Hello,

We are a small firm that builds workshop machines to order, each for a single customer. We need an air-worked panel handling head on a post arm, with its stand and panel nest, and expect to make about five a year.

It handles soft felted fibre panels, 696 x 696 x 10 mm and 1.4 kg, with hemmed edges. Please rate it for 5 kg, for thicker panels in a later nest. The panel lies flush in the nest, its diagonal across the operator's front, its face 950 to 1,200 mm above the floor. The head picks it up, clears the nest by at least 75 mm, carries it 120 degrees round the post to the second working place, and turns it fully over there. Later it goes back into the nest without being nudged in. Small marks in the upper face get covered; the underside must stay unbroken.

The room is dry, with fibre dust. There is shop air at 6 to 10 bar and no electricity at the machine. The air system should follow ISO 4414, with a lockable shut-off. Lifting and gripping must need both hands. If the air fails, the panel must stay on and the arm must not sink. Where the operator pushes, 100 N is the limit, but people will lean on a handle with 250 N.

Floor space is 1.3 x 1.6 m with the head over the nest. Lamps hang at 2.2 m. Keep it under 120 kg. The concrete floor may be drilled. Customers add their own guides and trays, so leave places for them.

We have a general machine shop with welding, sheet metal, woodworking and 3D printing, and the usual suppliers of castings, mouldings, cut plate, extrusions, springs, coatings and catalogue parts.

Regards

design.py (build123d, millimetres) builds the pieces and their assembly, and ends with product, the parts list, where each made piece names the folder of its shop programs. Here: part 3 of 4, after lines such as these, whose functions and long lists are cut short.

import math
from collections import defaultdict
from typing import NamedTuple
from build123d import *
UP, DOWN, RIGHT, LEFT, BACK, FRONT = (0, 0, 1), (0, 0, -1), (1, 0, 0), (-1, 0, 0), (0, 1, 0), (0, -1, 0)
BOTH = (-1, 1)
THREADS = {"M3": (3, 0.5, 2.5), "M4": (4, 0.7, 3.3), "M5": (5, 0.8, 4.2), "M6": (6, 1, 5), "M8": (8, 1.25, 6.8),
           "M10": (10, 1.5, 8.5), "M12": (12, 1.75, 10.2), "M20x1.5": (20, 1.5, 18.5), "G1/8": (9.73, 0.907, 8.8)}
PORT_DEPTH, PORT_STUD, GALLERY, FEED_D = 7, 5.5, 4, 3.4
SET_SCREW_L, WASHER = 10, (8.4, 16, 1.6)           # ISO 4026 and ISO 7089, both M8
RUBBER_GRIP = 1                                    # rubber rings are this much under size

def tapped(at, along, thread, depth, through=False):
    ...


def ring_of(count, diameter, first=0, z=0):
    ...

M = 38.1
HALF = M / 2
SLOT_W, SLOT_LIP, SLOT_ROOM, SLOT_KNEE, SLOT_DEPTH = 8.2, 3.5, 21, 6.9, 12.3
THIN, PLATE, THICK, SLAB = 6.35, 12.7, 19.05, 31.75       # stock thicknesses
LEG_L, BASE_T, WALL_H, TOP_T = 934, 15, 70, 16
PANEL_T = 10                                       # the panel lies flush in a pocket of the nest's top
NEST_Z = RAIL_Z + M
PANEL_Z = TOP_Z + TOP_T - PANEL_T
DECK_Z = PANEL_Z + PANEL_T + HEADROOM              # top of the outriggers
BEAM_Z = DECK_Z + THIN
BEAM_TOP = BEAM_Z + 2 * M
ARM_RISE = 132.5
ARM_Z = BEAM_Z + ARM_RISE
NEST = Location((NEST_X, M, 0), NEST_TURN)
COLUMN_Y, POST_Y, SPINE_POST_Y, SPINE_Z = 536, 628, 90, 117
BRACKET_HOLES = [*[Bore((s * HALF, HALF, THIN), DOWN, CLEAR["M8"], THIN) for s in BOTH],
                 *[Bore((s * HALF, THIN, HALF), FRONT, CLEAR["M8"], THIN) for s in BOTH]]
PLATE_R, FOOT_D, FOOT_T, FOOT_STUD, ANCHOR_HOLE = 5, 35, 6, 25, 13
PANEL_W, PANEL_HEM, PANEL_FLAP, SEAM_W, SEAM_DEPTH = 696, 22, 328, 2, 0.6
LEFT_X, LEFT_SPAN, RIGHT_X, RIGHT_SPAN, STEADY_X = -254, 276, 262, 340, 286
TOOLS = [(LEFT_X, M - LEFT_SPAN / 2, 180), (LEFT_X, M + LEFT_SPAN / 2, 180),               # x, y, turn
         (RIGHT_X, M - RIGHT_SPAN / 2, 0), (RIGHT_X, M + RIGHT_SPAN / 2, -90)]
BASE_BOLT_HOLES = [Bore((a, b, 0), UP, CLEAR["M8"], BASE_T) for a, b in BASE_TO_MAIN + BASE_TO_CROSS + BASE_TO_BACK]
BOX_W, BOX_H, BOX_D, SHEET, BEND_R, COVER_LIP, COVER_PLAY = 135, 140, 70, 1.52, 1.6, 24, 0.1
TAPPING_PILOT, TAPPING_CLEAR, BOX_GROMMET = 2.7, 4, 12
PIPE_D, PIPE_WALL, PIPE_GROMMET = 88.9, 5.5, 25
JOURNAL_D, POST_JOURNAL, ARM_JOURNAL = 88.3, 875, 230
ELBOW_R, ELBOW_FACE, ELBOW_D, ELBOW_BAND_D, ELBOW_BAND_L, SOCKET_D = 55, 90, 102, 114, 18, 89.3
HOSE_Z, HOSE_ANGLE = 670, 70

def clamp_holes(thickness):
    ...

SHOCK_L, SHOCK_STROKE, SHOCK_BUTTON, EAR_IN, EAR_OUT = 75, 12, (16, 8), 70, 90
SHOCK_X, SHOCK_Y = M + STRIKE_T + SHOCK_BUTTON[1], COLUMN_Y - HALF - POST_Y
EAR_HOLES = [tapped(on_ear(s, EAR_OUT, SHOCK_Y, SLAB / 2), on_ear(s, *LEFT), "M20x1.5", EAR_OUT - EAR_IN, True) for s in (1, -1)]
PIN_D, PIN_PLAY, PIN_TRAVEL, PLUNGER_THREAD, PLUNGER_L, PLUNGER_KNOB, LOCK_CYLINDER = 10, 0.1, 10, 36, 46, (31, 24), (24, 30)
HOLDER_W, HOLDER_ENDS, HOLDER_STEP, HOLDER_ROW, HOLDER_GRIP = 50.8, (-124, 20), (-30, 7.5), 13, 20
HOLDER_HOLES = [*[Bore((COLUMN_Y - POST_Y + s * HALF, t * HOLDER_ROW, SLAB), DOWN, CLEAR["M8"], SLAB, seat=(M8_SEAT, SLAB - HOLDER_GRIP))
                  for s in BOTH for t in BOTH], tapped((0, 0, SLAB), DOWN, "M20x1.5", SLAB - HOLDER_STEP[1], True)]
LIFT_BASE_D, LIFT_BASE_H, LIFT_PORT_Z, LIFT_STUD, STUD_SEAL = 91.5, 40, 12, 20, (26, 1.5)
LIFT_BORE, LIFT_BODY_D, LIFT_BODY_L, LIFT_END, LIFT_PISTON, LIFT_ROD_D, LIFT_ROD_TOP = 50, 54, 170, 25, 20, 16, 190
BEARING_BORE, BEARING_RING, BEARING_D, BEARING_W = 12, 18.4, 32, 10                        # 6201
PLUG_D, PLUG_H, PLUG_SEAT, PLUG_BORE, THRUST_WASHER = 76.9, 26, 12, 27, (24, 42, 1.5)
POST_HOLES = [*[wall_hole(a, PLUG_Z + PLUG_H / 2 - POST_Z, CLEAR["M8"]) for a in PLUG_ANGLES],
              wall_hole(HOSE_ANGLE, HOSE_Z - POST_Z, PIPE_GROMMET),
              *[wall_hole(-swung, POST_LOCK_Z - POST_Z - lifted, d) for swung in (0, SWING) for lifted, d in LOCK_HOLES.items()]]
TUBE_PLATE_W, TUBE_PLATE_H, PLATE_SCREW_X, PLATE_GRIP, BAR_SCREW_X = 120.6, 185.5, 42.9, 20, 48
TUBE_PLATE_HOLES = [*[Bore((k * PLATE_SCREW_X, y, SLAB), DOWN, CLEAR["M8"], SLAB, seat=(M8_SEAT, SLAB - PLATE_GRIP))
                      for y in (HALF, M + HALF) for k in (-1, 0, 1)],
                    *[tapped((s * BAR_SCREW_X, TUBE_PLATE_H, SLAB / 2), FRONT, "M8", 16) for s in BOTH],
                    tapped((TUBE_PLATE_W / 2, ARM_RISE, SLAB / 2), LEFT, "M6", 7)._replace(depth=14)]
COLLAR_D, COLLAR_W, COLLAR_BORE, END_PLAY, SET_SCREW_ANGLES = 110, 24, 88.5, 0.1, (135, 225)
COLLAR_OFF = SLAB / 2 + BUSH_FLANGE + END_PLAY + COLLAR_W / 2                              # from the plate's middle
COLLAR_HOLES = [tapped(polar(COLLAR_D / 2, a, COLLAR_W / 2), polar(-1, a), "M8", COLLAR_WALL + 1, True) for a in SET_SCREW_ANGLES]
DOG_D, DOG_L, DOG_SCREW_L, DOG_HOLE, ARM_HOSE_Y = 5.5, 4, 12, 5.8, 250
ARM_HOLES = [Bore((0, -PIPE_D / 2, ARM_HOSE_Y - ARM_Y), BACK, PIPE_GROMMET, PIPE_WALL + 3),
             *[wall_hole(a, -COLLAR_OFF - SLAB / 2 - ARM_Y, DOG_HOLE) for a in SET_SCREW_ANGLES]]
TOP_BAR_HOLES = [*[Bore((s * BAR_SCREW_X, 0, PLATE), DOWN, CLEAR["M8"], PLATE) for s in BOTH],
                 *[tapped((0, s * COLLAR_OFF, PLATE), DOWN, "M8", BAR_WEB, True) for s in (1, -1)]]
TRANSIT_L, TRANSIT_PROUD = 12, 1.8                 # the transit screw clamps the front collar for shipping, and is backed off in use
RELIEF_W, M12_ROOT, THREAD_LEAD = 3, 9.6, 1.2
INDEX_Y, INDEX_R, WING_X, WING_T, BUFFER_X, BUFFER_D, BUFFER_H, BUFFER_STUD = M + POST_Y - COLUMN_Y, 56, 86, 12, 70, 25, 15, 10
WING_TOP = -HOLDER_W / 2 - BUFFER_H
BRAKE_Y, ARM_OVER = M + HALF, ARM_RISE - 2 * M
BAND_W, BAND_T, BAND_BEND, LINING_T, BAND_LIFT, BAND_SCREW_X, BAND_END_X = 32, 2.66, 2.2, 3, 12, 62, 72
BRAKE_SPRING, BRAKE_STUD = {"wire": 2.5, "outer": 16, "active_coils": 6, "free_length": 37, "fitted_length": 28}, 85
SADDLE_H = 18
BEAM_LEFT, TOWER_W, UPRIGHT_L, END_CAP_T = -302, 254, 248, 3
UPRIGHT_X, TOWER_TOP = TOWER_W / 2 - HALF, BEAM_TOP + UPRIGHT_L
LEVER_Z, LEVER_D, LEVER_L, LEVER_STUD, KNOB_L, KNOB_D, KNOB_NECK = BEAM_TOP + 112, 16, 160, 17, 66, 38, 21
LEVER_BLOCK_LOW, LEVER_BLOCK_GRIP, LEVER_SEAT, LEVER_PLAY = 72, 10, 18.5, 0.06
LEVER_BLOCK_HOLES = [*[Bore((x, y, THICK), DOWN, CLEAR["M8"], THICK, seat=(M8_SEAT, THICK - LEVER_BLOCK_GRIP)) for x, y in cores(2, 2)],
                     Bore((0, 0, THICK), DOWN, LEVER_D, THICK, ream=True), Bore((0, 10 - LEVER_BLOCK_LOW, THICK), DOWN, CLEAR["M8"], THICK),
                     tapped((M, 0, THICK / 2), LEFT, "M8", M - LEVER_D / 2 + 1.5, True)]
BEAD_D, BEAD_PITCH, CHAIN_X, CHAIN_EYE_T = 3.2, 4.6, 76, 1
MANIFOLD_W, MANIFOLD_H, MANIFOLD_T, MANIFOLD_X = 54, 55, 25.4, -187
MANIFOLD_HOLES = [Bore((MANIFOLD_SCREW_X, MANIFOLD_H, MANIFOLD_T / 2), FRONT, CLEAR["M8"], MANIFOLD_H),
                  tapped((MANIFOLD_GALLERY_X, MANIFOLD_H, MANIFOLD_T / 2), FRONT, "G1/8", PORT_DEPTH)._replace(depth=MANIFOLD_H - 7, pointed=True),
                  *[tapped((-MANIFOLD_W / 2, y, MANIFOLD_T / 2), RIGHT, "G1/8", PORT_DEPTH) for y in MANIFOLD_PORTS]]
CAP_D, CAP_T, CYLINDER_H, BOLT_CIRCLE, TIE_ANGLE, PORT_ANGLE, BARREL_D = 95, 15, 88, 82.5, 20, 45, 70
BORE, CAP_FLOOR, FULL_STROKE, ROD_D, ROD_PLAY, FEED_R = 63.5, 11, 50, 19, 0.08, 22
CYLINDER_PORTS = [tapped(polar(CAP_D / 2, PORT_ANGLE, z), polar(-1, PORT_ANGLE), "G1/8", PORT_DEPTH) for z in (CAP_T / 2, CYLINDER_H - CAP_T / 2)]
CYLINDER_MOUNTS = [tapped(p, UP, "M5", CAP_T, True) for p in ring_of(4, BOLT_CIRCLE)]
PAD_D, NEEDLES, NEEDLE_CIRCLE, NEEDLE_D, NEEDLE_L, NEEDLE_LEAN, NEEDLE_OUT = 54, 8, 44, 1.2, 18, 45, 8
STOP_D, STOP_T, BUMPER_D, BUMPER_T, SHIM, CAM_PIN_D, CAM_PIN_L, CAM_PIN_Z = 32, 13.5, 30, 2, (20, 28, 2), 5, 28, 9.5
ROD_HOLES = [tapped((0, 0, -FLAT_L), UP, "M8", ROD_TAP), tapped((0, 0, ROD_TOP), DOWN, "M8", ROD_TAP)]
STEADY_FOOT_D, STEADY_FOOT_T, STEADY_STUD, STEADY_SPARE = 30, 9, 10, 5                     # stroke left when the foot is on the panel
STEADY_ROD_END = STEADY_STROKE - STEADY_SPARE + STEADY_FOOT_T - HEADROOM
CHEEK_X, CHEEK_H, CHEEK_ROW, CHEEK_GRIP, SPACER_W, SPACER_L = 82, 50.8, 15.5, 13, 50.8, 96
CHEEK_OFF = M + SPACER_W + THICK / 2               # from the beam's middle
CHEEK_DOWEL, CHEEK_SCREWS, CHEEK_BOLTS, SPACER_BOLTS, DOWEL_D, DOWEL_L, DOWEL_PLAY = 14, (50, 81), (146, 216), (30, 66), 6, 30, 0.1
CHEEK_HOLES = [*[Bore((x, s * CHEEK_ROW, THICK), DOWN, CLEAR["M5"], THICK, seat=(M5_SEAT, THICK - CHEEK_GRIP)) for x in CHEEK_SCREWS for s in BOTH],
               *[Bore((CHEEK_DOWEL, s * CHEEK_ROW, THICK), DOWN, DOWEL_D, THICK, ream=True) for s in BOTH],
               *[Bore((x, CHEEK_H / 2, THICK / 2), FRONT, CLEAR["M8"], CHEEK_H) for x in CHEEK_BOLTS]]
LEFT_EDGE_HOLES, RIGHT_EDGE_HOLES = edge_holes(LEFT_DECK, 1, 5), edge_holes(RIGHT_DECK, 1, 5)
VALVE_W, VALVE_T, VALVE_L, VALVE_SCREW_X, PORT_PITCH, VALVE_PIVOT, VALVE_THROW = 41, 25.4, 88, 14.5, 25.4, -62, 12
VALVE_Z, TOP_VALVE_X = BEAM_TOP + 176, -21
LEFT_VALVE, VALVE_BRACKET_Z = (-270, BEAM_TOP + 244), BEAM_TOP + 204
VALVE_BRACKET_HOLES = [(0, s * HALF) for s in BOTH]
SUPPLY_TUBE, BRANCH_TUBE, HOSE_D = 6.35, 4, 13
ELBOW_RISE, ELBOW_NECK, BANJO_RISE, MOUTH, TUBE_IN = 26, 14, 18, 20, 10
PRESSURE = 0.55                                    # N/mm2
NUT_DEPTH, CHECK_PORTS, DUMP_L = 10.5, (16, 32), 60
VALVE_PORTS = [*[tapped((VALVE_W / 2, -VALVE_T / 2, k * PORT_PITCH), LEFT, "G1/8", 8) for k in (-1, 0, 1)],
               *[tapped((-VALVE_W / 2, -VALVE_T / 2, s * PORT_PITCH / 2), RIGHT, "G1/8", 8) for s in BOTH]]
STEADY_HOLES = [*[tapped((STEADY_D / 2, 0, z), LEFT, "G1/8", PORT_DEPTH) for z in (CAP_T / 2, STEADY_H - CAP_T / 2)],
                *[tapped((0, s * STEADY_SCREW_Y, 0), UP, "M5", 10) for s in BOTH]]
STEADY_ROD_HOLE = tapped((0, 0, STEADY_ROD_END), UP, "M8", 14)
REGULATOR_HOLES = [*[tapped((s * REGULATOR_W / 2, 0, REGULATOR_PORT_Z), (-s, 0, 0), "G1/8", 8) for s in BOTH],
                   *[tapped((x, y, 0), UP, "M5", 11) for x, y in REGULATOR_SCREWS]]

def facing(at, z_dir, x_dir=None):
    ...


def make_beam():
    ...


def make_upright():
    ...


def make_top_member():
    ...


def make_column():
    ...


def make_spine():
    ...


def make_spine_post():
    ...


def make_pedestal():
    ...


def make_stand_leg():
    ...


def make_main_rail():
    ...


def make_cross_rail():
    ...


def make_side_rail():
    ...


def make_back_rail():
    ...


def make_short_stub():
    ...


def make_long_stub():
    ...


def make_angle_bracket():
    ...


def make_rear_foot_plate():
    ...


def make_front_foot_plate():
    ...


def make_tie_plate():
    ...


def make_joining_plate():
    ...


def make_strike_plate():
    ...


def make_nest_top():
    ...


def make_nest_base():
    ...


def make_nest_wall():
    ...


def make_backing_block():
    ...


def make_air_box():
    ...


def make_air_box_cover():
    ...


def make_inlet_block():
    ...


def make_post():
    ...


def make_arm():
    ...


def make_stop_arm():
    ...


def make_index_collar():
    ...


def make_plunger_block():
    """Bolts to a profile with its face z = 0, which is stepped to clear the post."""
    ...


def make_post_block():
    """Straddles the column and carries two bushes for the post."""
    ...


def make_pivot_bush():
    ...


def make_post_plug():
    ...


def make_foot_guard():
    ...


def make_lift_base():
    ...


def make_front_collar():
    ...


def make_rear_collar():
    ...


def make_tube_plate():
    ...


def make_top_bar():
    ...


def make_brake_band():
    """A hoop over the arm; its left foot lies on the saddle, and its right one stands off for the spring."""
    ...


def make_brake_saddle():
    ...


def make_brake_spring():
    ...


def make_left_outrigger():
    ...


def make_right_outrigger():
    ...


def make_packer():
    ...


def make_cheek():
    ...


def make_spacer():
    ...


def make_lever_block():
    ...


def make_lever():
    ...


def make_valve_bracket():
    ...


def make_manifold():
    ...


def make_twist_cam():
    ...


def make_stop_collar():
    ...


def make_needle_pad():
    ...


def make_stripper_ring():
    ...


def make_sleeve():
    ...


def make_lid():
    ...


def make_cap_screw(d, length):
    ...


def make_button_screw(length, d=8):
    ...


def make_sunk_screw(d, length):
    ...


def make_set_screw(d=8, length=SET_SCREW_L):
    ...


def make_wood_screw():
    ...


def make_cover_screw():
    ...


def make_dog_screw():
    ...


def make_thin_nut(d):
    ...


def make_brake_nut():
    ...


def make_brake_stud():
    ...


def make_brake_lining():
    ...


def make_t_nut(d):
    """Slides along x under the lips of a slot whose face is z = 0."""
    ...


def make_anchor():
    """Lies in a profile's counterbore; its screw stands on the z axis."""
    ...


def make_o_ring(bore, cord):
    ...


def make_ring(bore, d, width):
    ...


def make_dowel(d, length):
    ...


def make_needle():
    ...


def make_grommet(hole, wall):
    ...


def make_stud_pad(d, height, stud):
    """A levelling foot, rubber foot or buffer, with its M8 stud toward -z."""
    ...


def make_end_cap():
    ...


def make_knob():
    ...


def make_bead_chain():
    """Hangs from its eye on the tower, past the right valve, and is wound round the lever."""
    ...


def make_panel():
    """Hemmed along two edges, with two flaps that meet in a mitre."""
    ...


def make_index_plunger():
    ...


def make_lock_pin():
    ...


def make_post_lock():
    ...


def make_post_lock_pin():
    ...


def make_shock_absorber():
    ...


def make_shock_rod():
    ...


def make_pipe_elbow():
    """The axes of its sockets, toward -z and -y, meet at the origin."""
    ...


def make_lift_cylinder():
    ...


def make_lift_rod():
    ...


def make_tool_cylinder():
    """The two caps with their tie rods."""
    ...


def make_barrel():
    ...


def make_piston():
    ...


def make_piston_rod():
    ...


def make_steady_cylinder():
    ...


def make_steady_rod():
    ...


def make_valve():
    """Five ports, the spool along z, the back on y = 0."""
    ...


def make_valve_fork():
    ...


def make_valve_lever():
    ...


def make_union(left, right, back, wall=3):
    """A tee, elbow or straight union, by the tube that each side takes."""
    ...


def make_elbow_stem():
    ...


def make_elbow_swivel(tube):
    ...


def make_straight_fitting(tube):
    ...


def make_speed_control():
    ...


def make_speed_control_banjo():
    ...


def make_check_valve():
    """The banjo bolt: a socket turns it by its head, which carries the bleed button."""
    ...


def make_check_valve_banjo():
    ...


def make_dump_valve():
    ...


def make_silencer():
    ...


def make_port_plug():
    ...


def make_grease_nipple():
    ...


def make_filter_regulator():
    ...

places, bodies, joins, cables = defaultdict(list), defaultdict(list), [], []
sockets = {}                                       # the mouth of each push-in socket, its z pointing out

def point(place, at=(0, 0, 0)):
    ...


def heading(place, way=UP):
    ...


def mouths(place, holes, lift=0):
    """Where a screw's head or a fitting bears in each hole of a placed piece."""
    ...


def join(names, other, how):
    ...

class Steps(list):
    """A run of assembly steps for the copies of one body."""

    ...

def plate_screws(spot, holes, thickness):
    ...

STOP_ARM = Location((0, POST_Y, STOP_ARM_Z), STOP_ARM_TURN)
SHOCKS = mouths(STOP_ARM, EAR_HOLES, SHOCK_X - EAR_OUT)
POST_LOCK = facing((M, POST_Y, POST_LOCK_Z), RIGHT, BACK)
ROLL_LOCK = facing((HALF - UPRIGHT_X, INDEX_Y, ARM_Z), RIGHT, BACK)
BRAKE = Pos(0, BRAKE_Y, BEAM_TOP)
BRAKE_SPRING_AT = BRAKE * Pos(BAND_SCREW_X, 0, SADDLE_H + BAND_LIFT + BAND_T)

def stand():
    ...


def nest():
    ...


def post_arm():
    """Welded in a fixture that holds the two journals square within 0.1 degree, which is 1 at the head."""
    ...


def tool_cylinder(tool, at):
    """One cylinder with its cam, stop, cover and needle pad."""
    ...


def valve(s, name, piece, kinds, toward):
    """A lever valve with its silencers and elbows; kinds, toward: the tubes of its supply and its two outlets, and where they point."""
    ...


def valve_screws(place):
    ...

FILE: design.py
VALVE_BRACKET_AT = facing((-UPRIGHT_X, 0, VALVE_BRACKET_Z), FRONT, RIGHT)
VALVES = {"left valve": Pos(LEFT_VALVE[0], -THIN, LEFT_VALVE[1]), "right valve": Pos(UPRIGHT_X - VALVE_SCREW_X, 0, VALVE_Z),
          "lift valve": Pos(TOP_VALVE_X, 0, TOWER_TOP - HALF - VALVE_SCREW_X) * Rot(0, -90, 0)}
TOP_BAR = Pos(0, -SLAB / 2, BEAM_Z + TUBE_PLATE_H)


def roll_brake(s):
    foot, stud = BRAKE * Pos(-BAND_SCREW_X, 0, SADDLE_H + BAND_T), BRAKE * Pos(BAND_SCREW_X, 0)
    s.nuts([stud], 0, LEFT, 400)
    s.nuts([foot], SADDLE_H + BAND_T, LEFT, 300)
    s.lead_in("Brake saddle", BRAKE * facing((0, BAND_W / 2, 0), FRONT, RIGHT), (0, 40, 0), (0, 0, -110), (0, -700, 0))
    s.screw("Brake stud", [stud * Pos(0, 0, BRAKE_STUD - NUT_DEPTH - 1)])
    s.put("Foot nut", stud * Pos(0, 0, SADDLE_H), UP, BRAKE_STUD)
    hoop = Steps("head")                           # the arm is kept dry under the lining
    name, = hoop.put("Brake band", BRAKE)
    join(hoop.put("Brake lining", BRAKE * Pos(0, 0, ARM_OVER), DOWN, 120), name, "glue")
    s.group("brake band", hoop)
    s.screw("Screw M8x30", [foot], 100)
    washer = BRAKE_SPRING_AT * Pos(0, 0, BRAKE_SPRING["fitted_length"])
    s.put("Brake spring", BRAKE_SPRING_AT)
    s.put("Washer", washer)
    s.put("Brake nut", washer * Pos(0, 0, WASHER[2]))


def head():
    s = Steps("head")
    s.put("Beam", facing((BEAM_LEFT, M, BEAM_Z + M), RIGHT, UP))

    # Tube plate
    plate, hub = facing((0, 0, BEAM_Z), FRONT, RIGHT), Steps("head")
    hub.bushes(hub.put("Tube plate", plate)[0], plate * Pos(0, ARM_RISE))
    hub.screw("Grease nipple", mouths(plate, TUBE_PLATE_HOLES[8:]))
    s.nuts(mouths(plate, TUBE_PLATE_HOLES[:6]), PLATE_GRIP, RIGHT, 300)
    s.group("tube plate", hub, FRONT)
    s.screw("Screw M8x30", mouths(plate, TUBE_PLATE_HOLES[:6]), 50)
    s.put("Top bar", TOP_BAR)
    s.screw("Screw M8x25", mouths(TOP_BAR, TOP_BAR_HOLES[:2]))

    # Left outrigger, on two brackets
    left, right = Pos(LEFT_X, M, DECK_Z), Pos(RIGHT_X, M, DECK_Z)
    brackets = [Location((LEFT_X, M + t * M, BEAM_Z), 90 - 90 * t) for t in BOTH]
    for bracket in brackets:
        s.nuts(mouths(bracket, BRACKET_HOLES[2:]), THIN, LEFT, 100)
        s.put("Angle bracket", bracket, heading(bracket, BACK))
        s.screw("Button screw M8x16", mouths(bracket, BRACKET_HOLES[2:]))
    s.put("Packer", left, DOWN)
    s.put("Left outrigger", left, DOWN)
    s.screw("Button screw M8x25", [h for b in brackets for h in mouths(b, BRACKET_HOLES[:2])])
    s.screw("Button screw M4x6", mouths(left, LEFT_EDGE_HOLES), 10)

    # Right outrigger, on two cheeks
    for t in BOTH:
        spacer = facing((CHEEK_X, M + t * M, BEAM_Z + HALF), (0, t, 0), RIGHT)
        cheek, heads = spacer * Pos(0, 0, SPACER_W), [spacer * Pos(x, 0, THIN) for x in SPACER_BOLTS]
        s.nuts(heads, THIN, RIGHT, 120)
        s.put("Spacer", spacer, (0, t, 0))
        s.screw("Button screw M8x16", heads, 70)
        name, = s.put("Cheek", cheek, (0, t, 0))
        join(s.screw("Dowel", [cheek * Pos(CHEEK_DOWEL, u * CHEEK_ROW, -THIN) for u in BOTH]), name, "press")
        s.screw("Screw M5x20", mouths(cheek, CHEEK_HOLES[:4]))
    s.put("Right outrigger", right, DOWN)
    heads = [Pos(CHEEK_X + x, M + t * CHEEK_OFF, DECK_Z + CHEEK_H) for x in CHEEK_BOLTS for t in BOTH]
    s.put("Washer", heads)
    s.screw("Screw M8x65", [h * Pos(0, 0, WASHER[2]) for h in heads], 80)
    s.screw("Edge plug", mouths(right, RIGHT_EDGE_HOLES), 10)                              # with thread lock

    # Cylinders
    steady = Pos(STEADY_X, M, DECK_Z)
    s.unit([("Steady cylinder", "head"), ("Steady rod", "steady")], steady, UP, 40)
    s.screw("Screw M5x20", mouths(steady, STEADY_HOLES[2:], PLATE))
    s.put("Steady foot", steady * facing((0, 0, STEADY_ROD_END), DOWN), DOWN, 20, "steady")
    for label, port, way in zip(("up", "down"), mouths(steady, STEADY_HOLES[:2]), ((0, 1, 1), (0, 1, 2))):
        s.swivel(f"steady {label}", "speed", port, way)
    for k, (x, y, turned_by) in enumerate(TOOLS):
        at = Location((x, y, DECK_Z), turned_by)
        s.put("Stripper ring", at)
        s.group(f"cylinder {k + 1}", tool_cylinder(f"tool {k + 1}", at))
        s.screw("Screw M5x25", [at * facing(p, DOWN) for p in ring_of(4, BOLT_CIRCLE, 0, -PLATE)])
    return s


def tower(s):
    lever_block = facing((TOWER_W / 2, M, LEVER_Z), RIGHT, BACK)
    chain = Pos(CHAIN_X, HALF, TOWER_TOP)
    for side, name in zip(BOTH, VALVES):
        upright = Location((side * UPRIGHT_X, M, BEAM_TOP), 90 - 90 * side)
        if side < 0:
            left = Steps("head")
            left.put("Upright", upright)
            left.nuts(mouths(ROLL_LOCK, HOLDER_HOLES[:4]), HOLDER_GRIP, DOWN, 100)
            left.put("Plunger block", ROLL_LOCK, RIGHT)
            left.screw("Screw M8x30", mouths(ROLL_LOCK, HOLDER_HOLES[:4]), 45)
            s.group("left upright", left, LEFT)
        else:
            s.put("Upright", upright)
        s.anchors(upright, HALF, 200)
        if side < 0:
            s.nuts(plate_screws(VALVE_BRACKET_AT, VALVE_BRACKET_HOLES, THIN), THIN, UP, 120)
        else:
            s.nuts(valve_screws(VALVES[name]), VALVE_T, UP, 120, "Small T-nut")
    s.nuts(mouths(lever_block, LEVER_BLOCK_HOLES[:4]), LEVER_BLOCK_GRIP, UP, 200)
    top = Steps("head")
    top.put("Top member", facing((M - TOWER_W / 2, HALF, TOWER_TOP - HALF), RIGHT, UP))
    top.nuts(valve_screws(VALVES["lift valve"]), VALVE_T, LEFT, 120, "Small T-nut")
    top.nuts([chain], 0, RIGHT, 40, "Small T-nut")
    top.screw("Button screw M8x25", [facing((t * (TOWER_W / 2 - M + SLOT_LIP), HALF, TOWER_TOP - HALF), (t, 0, 0)) for t in BOTH])
    s.group("top member", top)
    for k, side in enumerate(BOTH):
        join(s.put("End cap", Pos(side * UPRIGHT_X, M, TOWER_TOP)), f"Upright-{k + 1}", "press")

    # Manifold for the left pair
    block, manifold = facing((MANIFOLD_X, M + HALF + MANIFOLD_T / 2, BEAM_TOP), FRONT, RIGHT), Steps("head")
    screw, plug, *ports = mouths(block, MANIFOLD_HOLES)
    manifold.put("Manifold", block)
    manifold.screw("Port plug", [plug])
    manifold.screw("Branch fitting", ports[:2])
    manifold.swivel("manifold in", "branch", ports[2], UP)
    sockets["manifold front"], sockets["manifold rear"] = (port * Pos(0, 0, MOUTH) for port in ports[:2])
    s.nuts([screw], MANIFOLD_H, LEFT, 160)
    s.group("manifold", manifold)
    s.screw("Screw M8x65", [screw], 80)

    # Lever, valves and chain
    s.put("Lever block", lever_block, RIGHT)
    s.screw("Screw M8x20", mouths(lever_block, LEVER_BLOCK_HOLES[:4]))
    s.put("Lever", lever_block * Pos(0, 0, THICK), RIGHT)
    s.screw("Set screw", mouths(lever_block, LEVER_BLOCK_HOLES[6:], SET_SCREW_L + (LEVER_D - LEVER_PLAY) / 2 - M))
    s.screw("Knob", [lever_block * Pos(0, 0, THICK + LEVER_L)])
    s.plate("Valve bracket", VALVE_BRACKET_AT, VALVE_BRACKET_HOLES, THIN)
    valve(s, "left valve", "Valve", ("supply", "branch", "supply"), ((0, -1, -1), BACK, BACK))
    valve(s, "right valve", "Tool valve", ("supply", "supply", "supply"), (BACK, BACK, BACK))
    valve(s, "lift valve", "Valve", ("supply", "branch", "branch"), ((1, 2, 0), BACK, BACK))
    s.fit("Bead chain", chain, "wound")
    s.screw("Screw M5x10", [chain * Pos(0, 0, CHAIN_EYE_T)])


def machine():
    s = Steps("stand")
    s.group("stand", stand())
    s.group("nest", nest())
    s.screw("Button screw M8x25", [NEST * Pos(h.at) * Pos(0, 0, NEST_Z + BASE_T) for h in BASE_BOLT_HOLES], 120)
    s.body = "arm"
    stop_arm, = s.put("Stop arm", STOP_ARM, BACK, 150)
    s.group("post and arm", post_arm(), UP, 1000)
    post = mouths(places["Post"][0], POST_HOLES)
    s.screw("Button screw M8x16", post[:3], 20)
    s.locked("post lock", [("Post lock", "stand", 0), ("Post lock pin", "post lock", 0)], POST_LOCK * Pos(0, 0, HOLDER_STEP[1]), SLAB - HOLDER_STEP[1])
    sockets["post lock"] = POST_LOCK * Pos(0, 0, HOLDER_STEP[1] + PLUNGER_L + LOCK_CYLINDER[1])
    s.screw("Screw M8x50", mouths(STOP_ARM, clamp_holes(SLAB)[:1]), 55)
    join([stop_arm], "Post-1", "clamp")
    for k, spot in enumerate(SHOCKS):
        s.locked(f"shock {k + 1}", [("Shock absorber", "arm", 0), ("Shock rod", f"shock {k + 1}", k * SHOCK_STROKE)], spot, EAR_OUT - SHOCK_X)
    join(s.screw("Pipe grommet", post[3:4]), "Post-1", "snap")
    join(s.screw("Pipe grommet", mouths(places["Arm"][0], ARM_HOLES[:1])), "Arm-1", "snap")
    index, spot = Steps("arm"), facing((0, INDEX_Y + THICK / 2, ARM_Z), FRONT, RIGHT)
    join(index.put("Index collar", spot), "Arm-1", "clamp")
    index.screw("Buffer", [spot * facing((t * BUFFER_X, WING_TOP, THICK / 2), BACK) for t in BOTH])
    index.screw("Screw M8x50", mouths(spot, clamp_holes(THICK)[:1]), 55)
    s.group("index collar", index, FRONT, 250)
    for piece, side, screw, proud in (("Rear collar", 1, "Set screw", SET_SCREW_L), ("Front collar", -1, "Dog screw", DOG_SCREW_L - DOG_L)):
        collar = facing((0, side * COLLAR_OFF - (SLAB + COLLAR_W) / 2, ARM_Z), BACK, RIGHT)
        s.put(piece, collar, FRONT, 130)
        s.screw(screw, mouths(collar, COLLAR_HOLES, proud + (JOURNAL_D - COLLAR_D) / 2), 15)
        if side > 0:
            s.group("head", head(), FRONT, 400)
    s.body = "head"
    s.screw("Stop screw", mouths(TOP_BAR, TOP_BAR_HOLES[2:3]), 20)
    s.screw("Transit screw", mouths(TOP_BAR, TOP_BAR_HOLES[3:], TRANSIT_PROUD), 20)
    roll_brake(s)
    tower(s)
    s.locked("index plunger", [("Index plunger", "head", 0), ("Lock pin", "lock pin", 0)], ROLL_LOCK * facing((0, 0, SLAB), DOWN), SLAB - HOLDER_STEP[1])
    tee = {"left": LEFT, "right": RIGHT, "in": BACK}
    s.union("middle tee", "Supply tee", facing((-31, 36, TOWER_TOP - 85), BACK, RIGHT), tee, BACK)
    s.union("top tee", "Reducing tee", Pos(36, 30, TOWER_TOP + 10), tee)
    s.union("steady tee", "Reducing tee", Pos(-50, 90, TOWER_TOP - 34), {"in": LEFT, "out": RIGHT, "steady": BACK}, BACK)
    for name, port in (("down splitter", "B"), ("up splitter", "A")):
        s.union(name, "Splitting tee", Location(point(sockets[f"right valve {port}"], (0, 0, 88)), 180), {"left": RIGHT, "right": LEFT, "in": BACK}, BACK)
    s.union("lock reducer", "Reducing union", Pos(62, 158, TOWER_TOP - 52) * Rot(0, 0, 130) * Rot(0, 25, 0), {"out": RIGHT, "in": LEFT}, BACK)
    s.union("corner", "Union elbow", facing((195, 46, LEVER_Z + 44), FRONT, (4, 0, 1)), {"out": LEFT, "in": BACK})
    s.union("left tee", "Branch tee", Location((-250, 10, LEVER_Z + 40), -90), {"rear": LEFT, "front": RIGHT, "in": BACK}, BACK)
    for name, at in (("down tee", (274, M, BEAM_TOP + 56)), ("up tee", (270, M, BEAM_TOP + 36))):
        s.union(name, "Branch tee", Pos(at) * Rot(20, 0, 90), {"in": BACK, "rear": RIGHT, "front": LEFT}, RIGHT)
    s.lead_in("Panel", NEST * Pos(0, 0, PANEL_Z), (0, 0, 2 * PANEL_T), (0, -1200, 0), body="panel")
    return s

# ---------------------------------------------------------------- air lines

def tube(d, finish, start, corners, end, body="head"):
    """A tube from socket to socket that rounds the corners between; a body's name among them holds from there on."""
    first, last = (sockets.get(name) for name in (start, end))
    lead = 4 * d if corners else 0.3 * (last.position - first.position).length
    guide = [(body, first.position), (body, Vector(point(first, (0, 0, lead))))]
    for corner in corners:
        if isinstance(corner, str):
            body = corner
        else:
            guide.append((body, Vector(corner)))
    if last:
        guide += [(body, Vector(point(last, (0, 0, lead)))), (body, last.position)]
    spots = [p for _, p in guide]
    knots = [spots[0], *[(a + b) / 2 for a, b in zip(spots[1:-2], spots[2:-1])], spots[-1]]
    through = [(guide[0][0], spots[0], spots[1] - spots[0])]
    for (on, corner), a, b in zip(guide[1:-1], knots, knots[1:]):
        through += [(on, (a + b) / 4 + corner / 2, b - a), (on, b, b - corner)]
    through.insert(0, (guide[0][0], point(first, (0, 0, -TUBE_IN)), through[0][2]))
    if last:
        through.append((body, point(last, (0, 0, -TUBE_IN)), through[-1][2]))
    cables.append({"d": d, "finish": finish,
                   "through": [[on, [round(v, 1) for v in p], [round(v, 3) for v in way.normalized()]] for on, p, way in through]})


def through_the_arm(lane):
    """Into the post, round the elbow and out of the arm, so far to one side of the middle."""
    inlet = Location((0, POST_Y, HOSE_Z), HOSE_ANGLE)
    return ["arm", *[point(inlet, (r, -lane, 0)) for r in (90, 55, 0)], point(inlet, (0, -lane, 60)), (lane, POST_Y, ARM_Z - 250),
            (lane, POST_Y, ARM_Z - 2 * ELBOW_R), (lane, POST_Y, ARM_Z), (lane, POST_Y - 2 * ELBOW_R, ARM_Z),
            (lane, ARM_HOSE_Y + 60, ARM_Z), (lane, ARM_HOSE_Y, ARM_Z), (lane, ARM_HOSE_Y, ARM_Z + 55), (lane, ARM_HOSE_Y, ARM_Z + 96 - 2 * lane)]


def air_lines():
    def supply(*run):
        tube(SUPPLY_TUBE, "#d8cc20 plastic", *run)

    def trunk(*run):
        tube(SUPPLY_TUBE, "black plastic", *run)

    def branch(*run):
        tube(BRANCH_TUBE, "black plastic", *run)

    tube(HOSE_D, "black rubber", "hose", [(385, 610, 520), (425, 590, 330), (432, 520, 140), (440, 420, 8), (470, 280, 8), (520, 200, 8)], None, "stand")
    supply("inlet", [(116, 413, 540), (140, 470, 470), (152, 560, 320), (243, 560, 104), (295, 545, 8), (320, 430, 8), (150, 250, 10),
                     (0, 230, 25), (-110, 120, 60), (-90, 70, 520), (-245, -20, 590), (-240, -43, 675)], "regulator in", "stand")
    supply("regulator out", [(-165, 20, 675), (-200, 330, 700), (-260, 490, 700), (-245, 650, 600), (-255, 670, 200), (-250, 665, 90),
                             (-180, 605, 80), (-95, 640, 255), (-60, 770, 520), (50, 800, HOSE_Z), *through_the_arm(-6.5), (-60, 270, 1400),
                             "head", (-150, 250, 1400), (-110, 150, 1400), (-45, 105, 1370), (-32, 80, 1335)], "middle tee in", "stand")
    branch("pilot", [(-80, 640, 200), (-75, 830, 400), (95, 880, HOSE_Z - 10), *through_the_arm(7.6), (70, 255, 1390), (180, 270, 1390), "head",
                     (185, 170, 1432), (110, 135, 1400), (0, 128, 1402), (-6, 55, 1402)], "lift valve A", "stand")
    branch("lift", [(-62, 640, 200), (-60, 850, 370), (85, 900, HOSE_Z - 30), *through_the_arm(3.3), (60, 262, 1402), (110, 275, 1405), "head",
                    (105, 215, 1428), (20, 190, 1395), (-35, 125, 1402), (-35, 55, 1402)], "lift valve B", "stand")
    branch("post lock", [(175, 640, 660), (170, 720, 480), (130, 850, 480), (100, 845, HOSE_Z + 15), *through_the_arm(-1), (-5, 320, 1405), (-70, 350, 1395),
                         (-100, 300, 1405), "head", (-50, 240, 1420)], "lock reducer out", "stand")
    supply("middle tee left", [(-80, -32, 1390), (-175, -62, 1415)], "left valve P")
    branch("middle tee right", [(30, 38, 1372), (66, 70, 1340), (100, 110, 1290), (170, 95, 1240), (280, 75, 1232), (326, 78, 1215), (333, 76, 1188)], "steady up")
    branch("left valve A", [(-314, 90, 1457), (-265, 125, 1457), (-30, 125, 1462), (36, 100, 1484)], "top tee in")
    supply("top tee left", [], "lift valve P")
    supply("top tee right", [(90, 70, 1489), (95, 105, 1462)], "lock reducer in")
    trunk("left valve B", [(-312, 75, 1482), (-255, 100, 1470)], "steady tee in")
    branch("steady tee steady", [(20, 140, 1440), (90, 115, 1425), (120, 100, 1320), (180, 85, 1262), (280, 84, 1262), (334, 66, 1264)], "steady down")
    supply("steady tee out", [(60, 92, 1442), (125, 104, 1452), (165, 60, 1448)], "corner in")
    supply("corner out", [], "right valve P")
    for port, way, drop in (("B", "down", 0), ("A", "up", 20)):
        trunk(f"right valve {port}", [], f"{way} splitter in")
        branch(f"{way} splitter right", [(108 - drop, 90, 1370 - drop), (135, 95, 1290 - drop), (195, 50, 1268 - drop)], f"{way} tee in")
    branch("down splitter left", [(-120, 98, 1410), (-175, 85, 1392), (-185, 14, 1385)], "left tee in")
    branch("left tee front", [(-270, -90, 1375), (-298, -142, 1315)], "tool 1 down")
    branch("left tee rear", [(-280, 95, 1370), (-302, 128, 1310)], "tool 2 down")
    branch("up splitter left", [(-120, 95, 1388), (-200, 80, 1360), (-236, 62, 1330)], "manifold in")
    branch("manifold front", [(-268, 30, 1238), (-225, -30, 1245), (-190, -80, 1268), (-212, -142, 1268), (-262, -158, 1240), (-288, -160, 1205)], "tool 1 up")
    branch("manifold rear", [(-275, 75, 1250), (-284, 108, 1225)], "tool 2 up")
    branch("down tee front", [(290, -40, 1280), (308, -80, 1282)], "tool 3 down")
    branch("down tee rear", [(290, 115, 1300), (310, 156, 1285)], "tool 4 down")
    branch("up tee front", [(280, -35, 1245), (292, -68, 1232), (298, -76, 1205)], "tool 3 up")
    branch("up tee rear", [(300, 120, 1265), (324, 176, 1245), (320, 174, 1205)], "tool 4 up")


# ---------------------------------------------------------------- the product

def male(thread, z0, z1):
    return {"male": True, "d": THREADS[thread][0], "pitch": THREADS[thread][1], "from": [0, 0, z0], "to": [0, 0, z1]}


def female(holes):
    return [{"male": False, "d": THREADS[h.thread][0], "pitch": THREADS[h.thread][1], "from": list(h.at),
             "to": list(Vector(h.at) + Vector(h.along) * h.thread_depth)} for h in holes if h.thread]


def made(name, material, finish, threads=()):
    return {name: {"folder": name.lower().replace(" ", "_"), "material": material, "finish": finish, **({"threads": threads} if threads else {})}}


def bought(what, material, finish, grams, threads=(), **more):
    return {"bought": what, "material": material, "finish": finish, "grams": grams, **({"threads": threads} if threads else {}), **more}


def thrust(bore, rod=0):
    return round(PRESSURE * math.pi / 4 * (bore ** 2 - rod ** 2) - 5, -1)


def placed(name, piece):
    return [place * piece for place in places[name]]


if __name__ == "__main__":
    order = machine()
    air_lines()
    assembly = Compound(children=[
        *placed("Beam", make_beam()),  # Beam
        *placed("Upright", make_upright()),  # Upright
        *placed("Top member", make_top_member()),  # Top member
        *placed("Column", make_column()),  # Column
        *placed("Spine", make_spine()),  # Spine
        *placed("Spine post", make_spine_post()),  # Spine post
        *placed("Pedestal", make_pedestal()),  # Pedestal
        *placed("Stand leg", make_stand_leg()),  # Stand leg
        *placed("Main rail", make_main_rail()),  # Main rail
        *placed("Cross rail", make_cross_rail()),  # Cross rail
        *placed("Side rail", make_side_rail()),  # Side rail
        *placed("Back rail", make_back_rail()),  # Back rail
        *placed("Short stub", make_short_stub()),  # Short stub
        *placed("Long stub", make_long_stub()),  # Long stub
        *placed("Angle bracket", make_angle_bracket()),  # Angle bracket
        *placed("Rear foot plate", make_rear_foot_plate()),  # Rear foot plate
        *placed("Front foot plate", make_front_foot_plate()),  # Front foot plate
        *placed("Tie plate", make_tie_plate()),  # Tie plate
        *placed("Nest base", make_nest_base()),  # Nest base
        *placed("Nest wall", make_nest_wall()),  # Nest wall
        *placed("Backing block", make_backing_block()),  # Backing block
        *placed("Air box", make_air_box()),  # Air box
        *placed("Air box cover", make_air_box_cover()),  # Air box cover
        *placed("Inlet block", make_inlet_block()),  # Inlet block
        *placed("Post", make_post()),  # Post
        *placed("Arm", make_arm()),  # Arm
        *placed("Post block", make_post_block()),  # Post block
        *placed("Pivot bush", make_pivot_bush()),  # Pivot bush
        *placed("Post plug", make_post_plug()),  # Post plug
        *placed("Lift base", make_lift_base()),  # Lift base
        *placed("Front collar", make_front_collar()),  # Front collar
        *placed("Rear collar", make_rear_collar()),  # Rear collar
        *placed("Tube plate", make_tube_plate()),  # Tube plate
        *placed("Top bar", make_top_bar()),  # Top bar
        *placed("Left outrigger", make_left_outrigger()),  # Left outrigger
        *placed("Right outrigger", make_right_outrigger()),  # Right outrigger
        *placed("Packer", make_packer()),  # Packer
        *placed("Cheek", make_cheek()),  # Cheek
        *placed("Spacer", make_spacer()),  # Spacer
        *placed("Lever block", make_lever_block()),  # Lever block
        *placed("Lever", make_lever()),  # Lever
        *placed("Manifold", make_manifold()),  # Manifold
        *placed("Valve bracket", make_valve_bracket()),  # Valve bracket
        *placed("Stop collar", make_stop_collar()),  # Stop collar
        *placed("Needle pad", make_needle_pad()),  # Needle pad
        *placed("Sleeve", make_sleeve()),  # Sleeve
        *placed("Lid", make_lid()),  # Lid
        *placed("Foot guard", make_foot_guard()),  # Foot guard
        *placed("Stripper ring", make_stripper_ring()),  # Stripper ring
        *placed("Twist cam", make_twist_cam()),  # Twist cam
        *placed("Nest top", make_nest_top()),  # Nest top
        *placed("Joining plate", make_joining_plate()),  # Joining plate
        *placed("Strike plate", make_strike_plate()),  # Strike plate
        *placed("Stop arm", make_stop_arm()),  # Stop arm
        *placed("Index collar", make_index_collar()),  # Index collar
        *placed("Plunger block", make_plunger_block()),  # Plunger block
        *placed("Brake band", make_brake_band()),  # Brake band
        *placed("Brake saddle", make_brake_saddle()),  # Brake saddle
        *placed("Brake spring", make_brake_spring()),  # Brake spring
        *placed("Brake lining", make_brake_lining()),  # Brake lining
        *placed("Brake stud", make_brake_stud()),  # Brake stud
        *placed("Brake nut", make_brake_nut()),  # Brake nut
        *placed("Tool cylinder", make_tool_cylinder()),  # Tool cylinder
        *placed("Barrel", make_barrel()),  # Barrel
        *placed("Piston", make_piston()),  # Piston
        *placed("Piston rod", make_piston_rod()),  # Piston rod
        *placed("Index plunger", make_index_plunger()),  # Index plunger
        *placed("Lock pin", make_lock_pin()),  # Lock pin
        *placed("Post lock", make_post_lock()),  # Post lock
        *placed("Post lock pin", make_post_lock_pin()),  # Post lock pin
        *placed("Shock absorber", make_shock_absorber()),  # Shock absorber
        *placed("Shock rod", make_shock_rod()),  # Shock rod
        *placed("Set screw", make_set_screw()),  # Set screw
        *placed("Wood screw", make_wood_screw()),  # Wood screw
        *placed("Cover screw", make_cover_screw()),  # Cover screw
        *placed("Dog screw", make_dog_screw()),  # Dog screw
        *placed("Anchor", make_anchor()),  # Anchor
        *placed("Needle", make_needle()),  # Needle
        *placed("End cap", make_end_cap()),  # End cap
        *placed("Knob", make_knob()),  # Knob
        *placed("Bead chain", make_bead_chain()),  # Bead chain
        *placed("Panel", make_panel()),  # Panel
        *placed("Pipe elbow", make_pipe_elbow()),  # Pipe elbow
        *placed("Lift cylinder", make_lift_cylinder()),  # Lift cylinder
        *placed("Lift rod", make_lift_rod()),  # Lift rod
        *placed("Steady cylinder", make_steady_cylinder()),  # Steady cylinder
        *placed("Steady rod", make_steady_rod()),  # Steady rod
        *placed("Valve", make_valve()),  # Valve
        *placed("Valve fork", make_valve_fork()),  # Valve fork
        *placed("Valve lever", make_valve_lever()),  # Valve lever
        *placed("Tool valve", make_valve()),  # Tool valve
        *placed("Tool valve fork", make_valve_fork()),  # Tool valve fork
        *placed("Tool valve lever", make_valve_lever()),  # Tool valve lever
        *placed("Speed control", make_speed_control()),  # Speed control
        *placed("Speed control banjo", make_speed_control_banjo()),  # Speed control banjo
        *placed("Check valve", make_check_valve()),  # Check valve
        *placed("Check valve banjo", make_check_valve_banjo()),  # Check valve banjo
        *placed("Dump valve", make_dump_valve()),  # Dump valve
        *placed("Silencer", make_silencer()),  # Silencer
        *placed("Port plug", make_port_plug()),  # Port plug
        *placed("Grease nipple", make_grease_nipple()),  # Grease nipple
        *placed("Filter regulator", make_filter_regulator()),  # Filter regulator
        *placed("Screw M3x25", make_cap_screw(3, 25)),  # Screw M3x25
        *placed("Screw M5x10", make_cap_screw(5, 10)),  # Screw M5x10
        *placed("Screw M5x20", make_cap_screw(5, 20)),  # Screw M5x20
        *placed("Screw M5x25", make_cap_screw(5, 25)),  # Screw M5x25
        *placed("Screw M5x35", make_cap_screw(5, 35)),  # Screw M5x35
        *placed("Screw M8x20", make_cap_screw(8, 20)),  # Screw M8x20
        *placed("Screw M8x25", make_cap_screw(8, 25)),  # Screw M8x25
        *placed("Screw M8x30", make_cap_screw(8, 30)),  # Screw M8x30
        *placed("Screw M8x50", make_cap_screw(8, 50)),  # Screw M8x50
        *placed("Screw M8x65", make_cap_screw(8, 65)),  # Screw M8x65
        *placed("Button screw M8x12", make_button_screw(12)),  # Button screw M8x12
        *placed("Button screw M8x16", make_button_screw(16)),  # Button screw M8x16
        *placed("Button screw M8x25", make_button_screw(25)),  # Button screw M8x25
        *placed("Button screw M4x6", make_button_screw(6, 4)),  # Button screw M4x6
        *placed("Edge plug", make_set_screw(4, 6)),  # Edge plug
        *placed("Stop screw", make_cap_screw(8, 16)),  # Stop screw
        *placed("Transit screw", make_cap_screw(8, TRANSIT_L)),  # Transit screw
        *placed("Sunk screw M8x30", make_sunk_screw(8, 30)),  # Sunk screw M8x30
        *placed("Lid screw", make_sunk_screw(3, 16)),  # Lid screw
        *placed("T-nut", make_t_nut(8)),  # T-nut
        *placed("Small T-nut", make_t_nut(5)),  # Small T-nut
        *placed("Bearing inner ring", make_ring(BEARING_BORE, BEARING_RING, BEARING_W)),  # Bearing inner ring
        *placed("Bearing outer ring", make_ring(BEARING_RING + 0.6, BEARING_D, BEARING_W)),  # Bearing outer ring
        *placed("Dowel", make_dowel(DOWEL_D, DOWEL_L)),  # Dowel
        *placed("Cam pin", make_dowel(CAM_PIN_D, CAM_PIN_L)),  # Cam pin
        *placed("Barrel nut", make_thin_nut(20)),  # Barrel nut
        *placed("Jam nut", make_thin_nut(12)),  # Jam nut
        *placed("Foot nut", make_thin_nut(8)),  # Foot nut
        *placed("Washer", make_ring(*WASHER)),  # Washer
        *placed("Thrust washer", make_ring(*THRUST_WASHER)),  # Thrust washer
        *placed("Stroke shim", make_ring(*SHIM)),  # Stroke shim
        *placed("Stud seal", make_o_ring(22, 2)),  # Stud seal
        *placed("Bumper", make_ring(ROD_D - RUBBER_GRIP, BUMPER_D, BUMPER_T)),  # Bumper
        *placed("Buffer", make_stud_pad(BUFFER_D, BUFFER_H, BUFFER_STUD)),  # Buffer
        *placed("Levelling foot", make_stud_pad(FOOT_D, FOOT_T, FOOT_STUD)),  # Levelling foot
        *placed("Steady foot", make_stud_pad(STEADY_FOOT_D, STEADY_FOOT_T, STEADY_STUD)),  # Steady foot
        *placed("Pipe grommet", make_grommet(PIPE_GROMMET, PIPE_WALL + 1.5)),  # Pipe grommet
        *placed("Box grommet", make_grommet(BOX_GROMMET, SHEET)),  # Box grommet
        *placed("Supply elbow stem", make_elbow_stem()),  # Supply elbow stem
        *placed("Supply elbow", make_elbow_swivel(SUPPLY_TUBE)),  # Supply elbow
        *placed("Branch elbow stem", make_elbow_stem()),  # Branch elbow stem
        *placed("Branch elbow", make_elbow_swivel(BRANCH_TUBE)),  # Branch elbow
        *placed("Supply fitting", make_straight_fitting(SUPPLY_TUBE)),  # Supply fitting
        *placed("Branch fitting", make_straight_fitting(BRANCH_TUBE)),  # Branch fitting
        *placed("Supply tee", make_union(SUPPLY_TUBE, BRANCH_TUBE, SUPPLY_TUBE)),  # Supply tee
        *placed("Reducing tee", make_union(SUPPLY_TUBE, SUPPLY_TUBE, BRANCH_TUBE)),  # Reducing tee
        *placed("Splitting tee", make_union(BRANCH_TUBE, BRANCH_TUBE, SUPPLY_TUBE)),  # Splitting tee
        *placed("Union elbow", make_union(SUPPLY_TUBE, None, SUPPLY_TUBE)),  # Union elbow
        *placed("Reducing union", make_union(SUPPLY_TUBE, BRANCH_TUBE, None)),  # Reducing union
        *placed("Branch tee", make_union(BRANCH_TUBE, BRANCH_TUBE, BRANCH_TUBE, wall=1.5)),  # Branch tee
    ])

    ALU, PROFILE, STEEL, BRASS = "aluminium 6061-T6", "aluminium 6063-T6", "mild steel S235", "brass C360"
    BLACK, ANODISED, GREY = "blackened steel", "black anodised", "#b4b6b8 plastic"
    PORT = [male("G1/8", 0, -PORT_STUD)]
    TOOL_NAMES = [f"tool {k + 1}" for k in range(len(TOOLS))]
    LIFT_UNIT = "single-acting round air cylinder, bore 50, stroke 100, 10 bar"
    TOOL_UNIT = "double-acting double-rod compact air cylinder, bore 63.5, stroke 50, rod ends with flats and M8, 10 bar"
    STEADY_UNIT = "double-acting compact air cylinder, bore 38, stroke 40, low friction, 10 bar"
    VALVE_UNIT = "5/3 lever valve, sprung to an exhausting centre, G1/8, 10 bar"
    TOOL_VALVE_UNIT = "5/3 lever valve, sprung to a closed centre, G1/8, 10 bar"
    CHECK_UNIT = "banjo pilot-operated check valve with throttle and manual bleed, R1/8, 10 bar"
    PLUNGER_UNIT = "sprung index plunger M20x1.5 with knob, hardened pin 10"
    POST_LOCK_UNIT = "single-acting shot-pin air cylinder M20x1.5, sprung out, bore 16, hardened pin 10, 10 bar"
    SHOCK_UNIT = "hydraulic shock absorber M20x1.5 with end stop, stroke 12, 41 J"
    SPEED_UNIT = "banjo speed control, meter-out, R1/8 to 4 tube, 10 bar"
    product = {
        "name": "Pneumatic panel handling head on a post arm",
        "yearly": 5,
        "pieces": {
            **{k: v for name in ("Beam", "Upright", "Top member", "Column", "Spine", "Spine post", "Pedestal", "Stand leg", "Main rail",
                                 "Cross rail", "Side rail", "Back rail", "Short stub", "Long stub")
               for k, v in made(name, PROFILE, "aluminium").items()},
            **{k: v for name in ("Angle bracket", "Rear foot plate", "Front foot plate", "Tie plate", "Inlet block", "Post block", "Post plug",
                                 "Tube plate", "Left outrigger", "Right outrigger", "Packer", "Cheek", "Spacer", "Manifold", "Valve bracket", "Needle pad",
                                 "Joining plate")
               for k, v in made(name, ALU, "aluminium").items()},
            **made("Top bar", ALU, "aluminium", female(TOP_BAR_HOLES)),
            **made("Lever block", ALU, "aluminium", female(LEVER_BLOCK_HOLES)),
            **made("Lever", "stainless steel 303", "stainless steel", [male("M12", LEVER_L + RELIEF_W, LEVER_L + LEVER_STUD)]),
            **made("Stop arm", ALU, "aluminium", female(EAR_HOLES + clamp_holes(SLAB))),
            **made("Plunger block", ALU, "aluminium", female(HOLDER_HOLES)),
            **made("Index collar", STEEL, BLACK), **made("Strike plate", STEEL, BLACK), **made("Twist cam", STEEL, BLACK),
            **made("Brake band", STEEL, BLACK), **made("Brake saddle", "phenolic laminate", "#3a2a1c plastic"), **made("Brake spring", "spring steel", BLACK),
            **made("Foot guard", STEEL, BLACK), **made("Stripper ring", ALU, ANODISED),
            **made("Nest base", "MDF", "#b9a892 MDF"), **made("Nest wall", "MDF", "#b9a892 MDF"), **made("Nest top", "MDF", "#c4b490 MDF"),
            **made("Backing block", "pine", "pine"),
            **made("Air box", "steel DC01", "grey paint"), **made("Air box cover", "steel DC01", "grey paint"),
            **made("Post", STEEL, BLACK), **made("Arm", STEEL, BLACK),
            **made("Front collar", STEEL, BLACK), **made("Rear collar", STEEL, BLACK),
            **made("Pivot bush", "phosphor bronze", "bronze"), **made("Lift base", ALU, ANODISED),
            **made("Stop collar", "free-cutting steel 11SMnPb30", BLACK),
            **made("Sleeve", "PVC", "#454c60 plastic"), **made("Lid", "acetal (POM)", "white plastic"),
            **{f"Screw {size}": {"bought": f"ISO4762 {size}", "finish": BLACK}
               for size in ("M5x10", "M5x20", "M5x25", "M8x20", "M8x25", "M8x30", "M8x50", "M8x65")},
            **{f"Screw {size}": {"bought": f"ISO4762 {size}", "finish": "zinc steel"} for size in ("M3x25", "M5x35")},
            **{f"Button screw {size}": {"bought": f"ISO7380 {size}", "finish": BLACK} for size in ("M4x6", "M8x12", "M8x16", "M8x25")},
            "Stop screw": {"bought": "ISO4762 M8x16", "finish": BLACK},
            "Transit screw": bought("brass-tipped cap screw M8 x 12 with locking patch", "alloy steel 42CrMo4", BLACK, 10, [male("M8", 0, -TRANSIT_L)]),
            "Edge plug": {"bought": "ISO4026 M4x6", "finish": "stainless steel"},
            "Sunk screw M8x30": {"bought": "ISO10642 M8x30"},
            "Lid screw": {"bought": "ISO10642 M3x16", "finish": BLACK},
            "Set screw": {"bought": "ISO4026 M8x10", "finish": BLACK},
            "Wood screw": {"bought": "WOOD 4x40"},
            "Cover screw": {"bought": "TAPPING 3.5x9.5"},
            "Jam nut": {"bought": "ISO4035 M12"},
            "Foot nut": {"bought": "ISO4035 M8"},
            "Washer": {"bought": "ISO7089 M8"},
            "Dog screw": bought("dog point set screw M8 x 12, DIN 915", "alloy steel 42CrMo4", BLACK, 3, [male("M8", 0, DOG_L - DOG_SCREW_L)]),
            "Stud seal": {"bought": "ORING 22x2", "material": "rubber NBR"},
            "Cam pin": bought(f"hardened dowel pin {CAM_PIN_D} x {CAM_PIN_L}, ISO 8734", "bearing steel 100Cr6", "steel", 4.3),
            "Barrel nut": {"bought": "ISO4035 M20x1.5"},
            "Brake stud": {"bought": f"ROD M8x{BRAKE_STUD}", "finish": BLACK},
            "Brake nut": {"bought": "ISO7040 M8", "finish": BLACK},
            "Dowel": {"bought": "ISO2338 6x30"},
            "Bearing inner ring": {"bought": "BEARING 6201"},
            "Bearing outer ring": {"bought": "BEARING 6201"},
            "Brake lining": bought("woven brake lining 32 x 3, 143 long", "phenolic laminate", "#3a342c plastic", 18),
            "Thrust washer": bought("PTFE-faced steel thrust washer 24 x 42 x 1.5", STEEL, "dark grey paint", 10),
            "Stroke shim": bought("support washer 20 x 28 x 2, DIN 988", "spring steel", "steel", 5),
            "Bumper": bought("rubber bumper washer 18 x 30 x 2", "rubber NBR", "black rubber", 1),
            "Needle": bought(f"hardened gripper needle {NEEDLE_D} x {NEEDLE_L}", "bearing steel 100Cr6", "steel", 0.15),
            "T-nut": bought("15-series slide-in T-nut M8", STEEL, "zinc steel", 14, female([tapped((0, 0, -SLOT_LIP), DOWN, "M8", NUT_DEPTH - SLOT_LIP)])),
            "Small T-nut": bought("15-series slide-in T-nut M5", STEEL, "zinc steel", 15, female([tapped((0, 0, -SLOT_LIP), DOWN, "M5", NUT_DEPTH - SLOT_LIP)])),
            "Anchor": bought("15-series anchor fastener cam", "zinc", "zinc steel", 7),
            "End cap": bought("15-series push-in end cap 38 x 76", "PA6", "black plastic", 10),
            "Levelling foot": bought("levelling foot 35 with M8 stud", STEEL, "zinc steel", 55, [male("M8", 0, -FOOT_STUD)]),
            "Buffer": bought("rubber buffer 25 x 15 with M8 stud, 70 Shore A", "rubber NBR", "black rubber", 18, [male("M8", 0, -BUFFER_STUD)]),
            "Index plunger": bought(PLUNGER_UNIT, STEEL, BLACK, 85, [male("M20x1.5", 0, PLUNGER_THREAD)]),
            "Lock pin": bought(PLUNGER_UNIT, "tool steel O1", "black plastic", 50),
            "Post lock": bought(POST_LOCK_UNIT, STEEL, BLACK, 140, [male("M20x1.5", 0, PLUNGER_THREAD)]),
            "Post lock pin": bought(POST_LOCK_UNIT, "tool steel O1", "steel", 30),
            "Shock absorber": bought(SHOCK_UNIT, STEEL, BLACK, 135, [male("M20x1.5", 0, SHOCK_L)]),
            "Shock rod": bought(SHOCK_UNIT, "tool steel O1", "chrome", 20),
            "Steady foot": bought("rubber pressure foot 30 x 9 with M8 stud", "rubber NBR", "black rubber", 15, [male("M8", 0, -STEADY_STUD)]),
            "Pipe grommet": bought(f"grommet for a {PIPE_GROMMET} hole", "rubber EPDM", "black rubber", 2),
            "Box grommet": bought("grommet for a 12 hole", "rubber EPDM", "black rubber", 1),
            "Knob": bought("tapered knob 38 x 66, M12", "bakelite", "black plastic", 65, female([tapped((0, 0, 0), UP, "M12", LEVER_STUD + 4)])),
            "Bead chain": bought("bead chain 3.2 with end eye", BRASS, "chrome", 12, flexible=True),
            "Grease nipple": bought("grease nipple M6", STEEL, "zinc steel", 3, [male("M6", 0, -5)]),
            "Pipe elbow": bought("3 inch socket-weld elbow, 90 degrees", STEEL, BLACK, 3900),
            "Lift cylinder": bought(LIFT_UNIT, ALU, "aluminium", 520, [male("M20x1.5", 0, -LIFT_STUD)]),
            "Lift rod": bought(LIFT_UNIT, "stainless steel 303", "chrome", 360, [male("M12", LIFT_ROD_TOP + BEARING_W - 2, LIFT_ROD_TOP + 2 * BEARING_W)]),
            "Tool cylinder": bought(TOOL_UNIT, ALU, ANODISED, 590, female(CYLINDER_PORTS + CYLINDER_MOUNTS)),
            "Barrel": bought(TOOL_UNIT, ALU, "aluminium", 120),
            "Piston": bought(TOOL_UNIT, ALU, "aluminium", 125),
            "Piston rod": bought(TOOL_UNIT, "stainless steel 303", "chrome", 290, female(ROD_HOLES)),
            "Steady cylinder": bought(STEADY_UNIT, ALU, "aluminium", 240, female(STEADY_HOLES)),
            "Steady rod": bought(STEADY_UNIT, "stainless steel 303", "chrome", 85, female([STEADY_ROD_HOLE])),
            "Valve": bought(VALVE_UNIT, ALU, "black paint", 170, female(VALVE_PORTS)),
            "Valve fork": bought(VALVE_UNIT, ALU, "zinc steel", 28),
            "Valve lever": bought(VALVE_UNIT, STEEL, "black plastic", 28),
            "Tool valve": bought(TOOL_VALVE_UNIT, ALU, "black paint", 170, female(VALVE_PORTS)),
            "Tool valve fork": bought(TOOL_VALVE_UNIT, ALU, "zinc steel", 28),
            "Tool valve lever": bought(TOOL_VALVE_UNIT, STEEL, "black plastic", 28),
            "Silencer": bought("sintered bronze silencer R1/8", "sintered bronze", "bronze", 12, PORT),
            "Speed control": bought(SPEED_UNIT, BRASS, "nickel", 14, PORT),
            "Speed control banjo": bought(SPEED_UNIT, "PBT-GF30", "#2c4a78 plastic", 3),
            "Supply elbow stem": bought("push-in swivel elbow R1/8 to 6.35 tube, 10 bar", BRASS, "brass", 11, PORT),
            "Supply elbow": bought("push-in swivel elbow R1/8 to 6.35 tube, 10 bar", "PBT-GF30", GREY, 4),
            "Branch elbow stem": bought("push-in swivel elbow R1/8 to 4 tube, 10 bar", BRASS, "brass", 11, PORT),
            "Branch elbow": bought("push-in swivel elbow R1/8 to 4 tube, 10 bar", "PBT-GF30", GREY, 3),
            "Supply fitting": bought("push-in fitting R1/8 to 6.35 tube, 10 bar", BRASS, "nickel", 14, PORT),
            "Branch fitting": bought("push-in fitting R1/8 to 4 tube, 10 bar", BRASS, "nickel", 12, PORT),
            "Supply tee": bought("push-in tee for 6.35 tube, one run 4, 10 bar", "PBT-GF30", GREY, 7),
            "Reducing tee": bought("push-in tee for 6.35 tube, branch 4, 10 bar", "PBT-GF30", GREY, 7),
            "Splitting tee": bought("push-in tee for 4 tube, branch 6.35, 10 bar", "PBT-GF30", GREY, 6),
            "Union elbow": bought("push-in union elbow for 6.35 tube, 10 bar", "PBT-GF30", GREY, 5),
            "Reducing union": bought("push-in reducing union, 6.35 to 4 tube, 10 bar", "PBT-GF30", GREY, 5),
            "Branch tee": bought("brass tee for 4 tube, 10 bar", BRASS, "brass", 10),
            "Port plug": bought("blanking plug R1/8", BRASS, "nickel", 8, PORT),
            "Check valve": bought(CHECK_UNIT, BRASS, "nickel", 40, PORT),
            "Check valve banjo": bought(CHECK_UNIT, "PBT-GF30", "black plastic", 10),
            "Dump valve": bought("lockable sleeve dump valve R1/8 with hose end, 10 bar", BRASS, "brass", 70, PORT),
            "Filter regulator": bought("filter-regulator G1/8 with gauge, 25 micron, 10 bar, set to 5.5 bar", ALU, "dark grey paint", 220, female(REGULATOR_HOLES)),
            "Panel": bought(f"soft felted fibre panel {PANEL_W} x {PANEL_W} x {PANEL_T}", "felt", "#a89a7c felt", 1400, prop=True),
        },
        "bodies": bodies,
        "joins": joins,
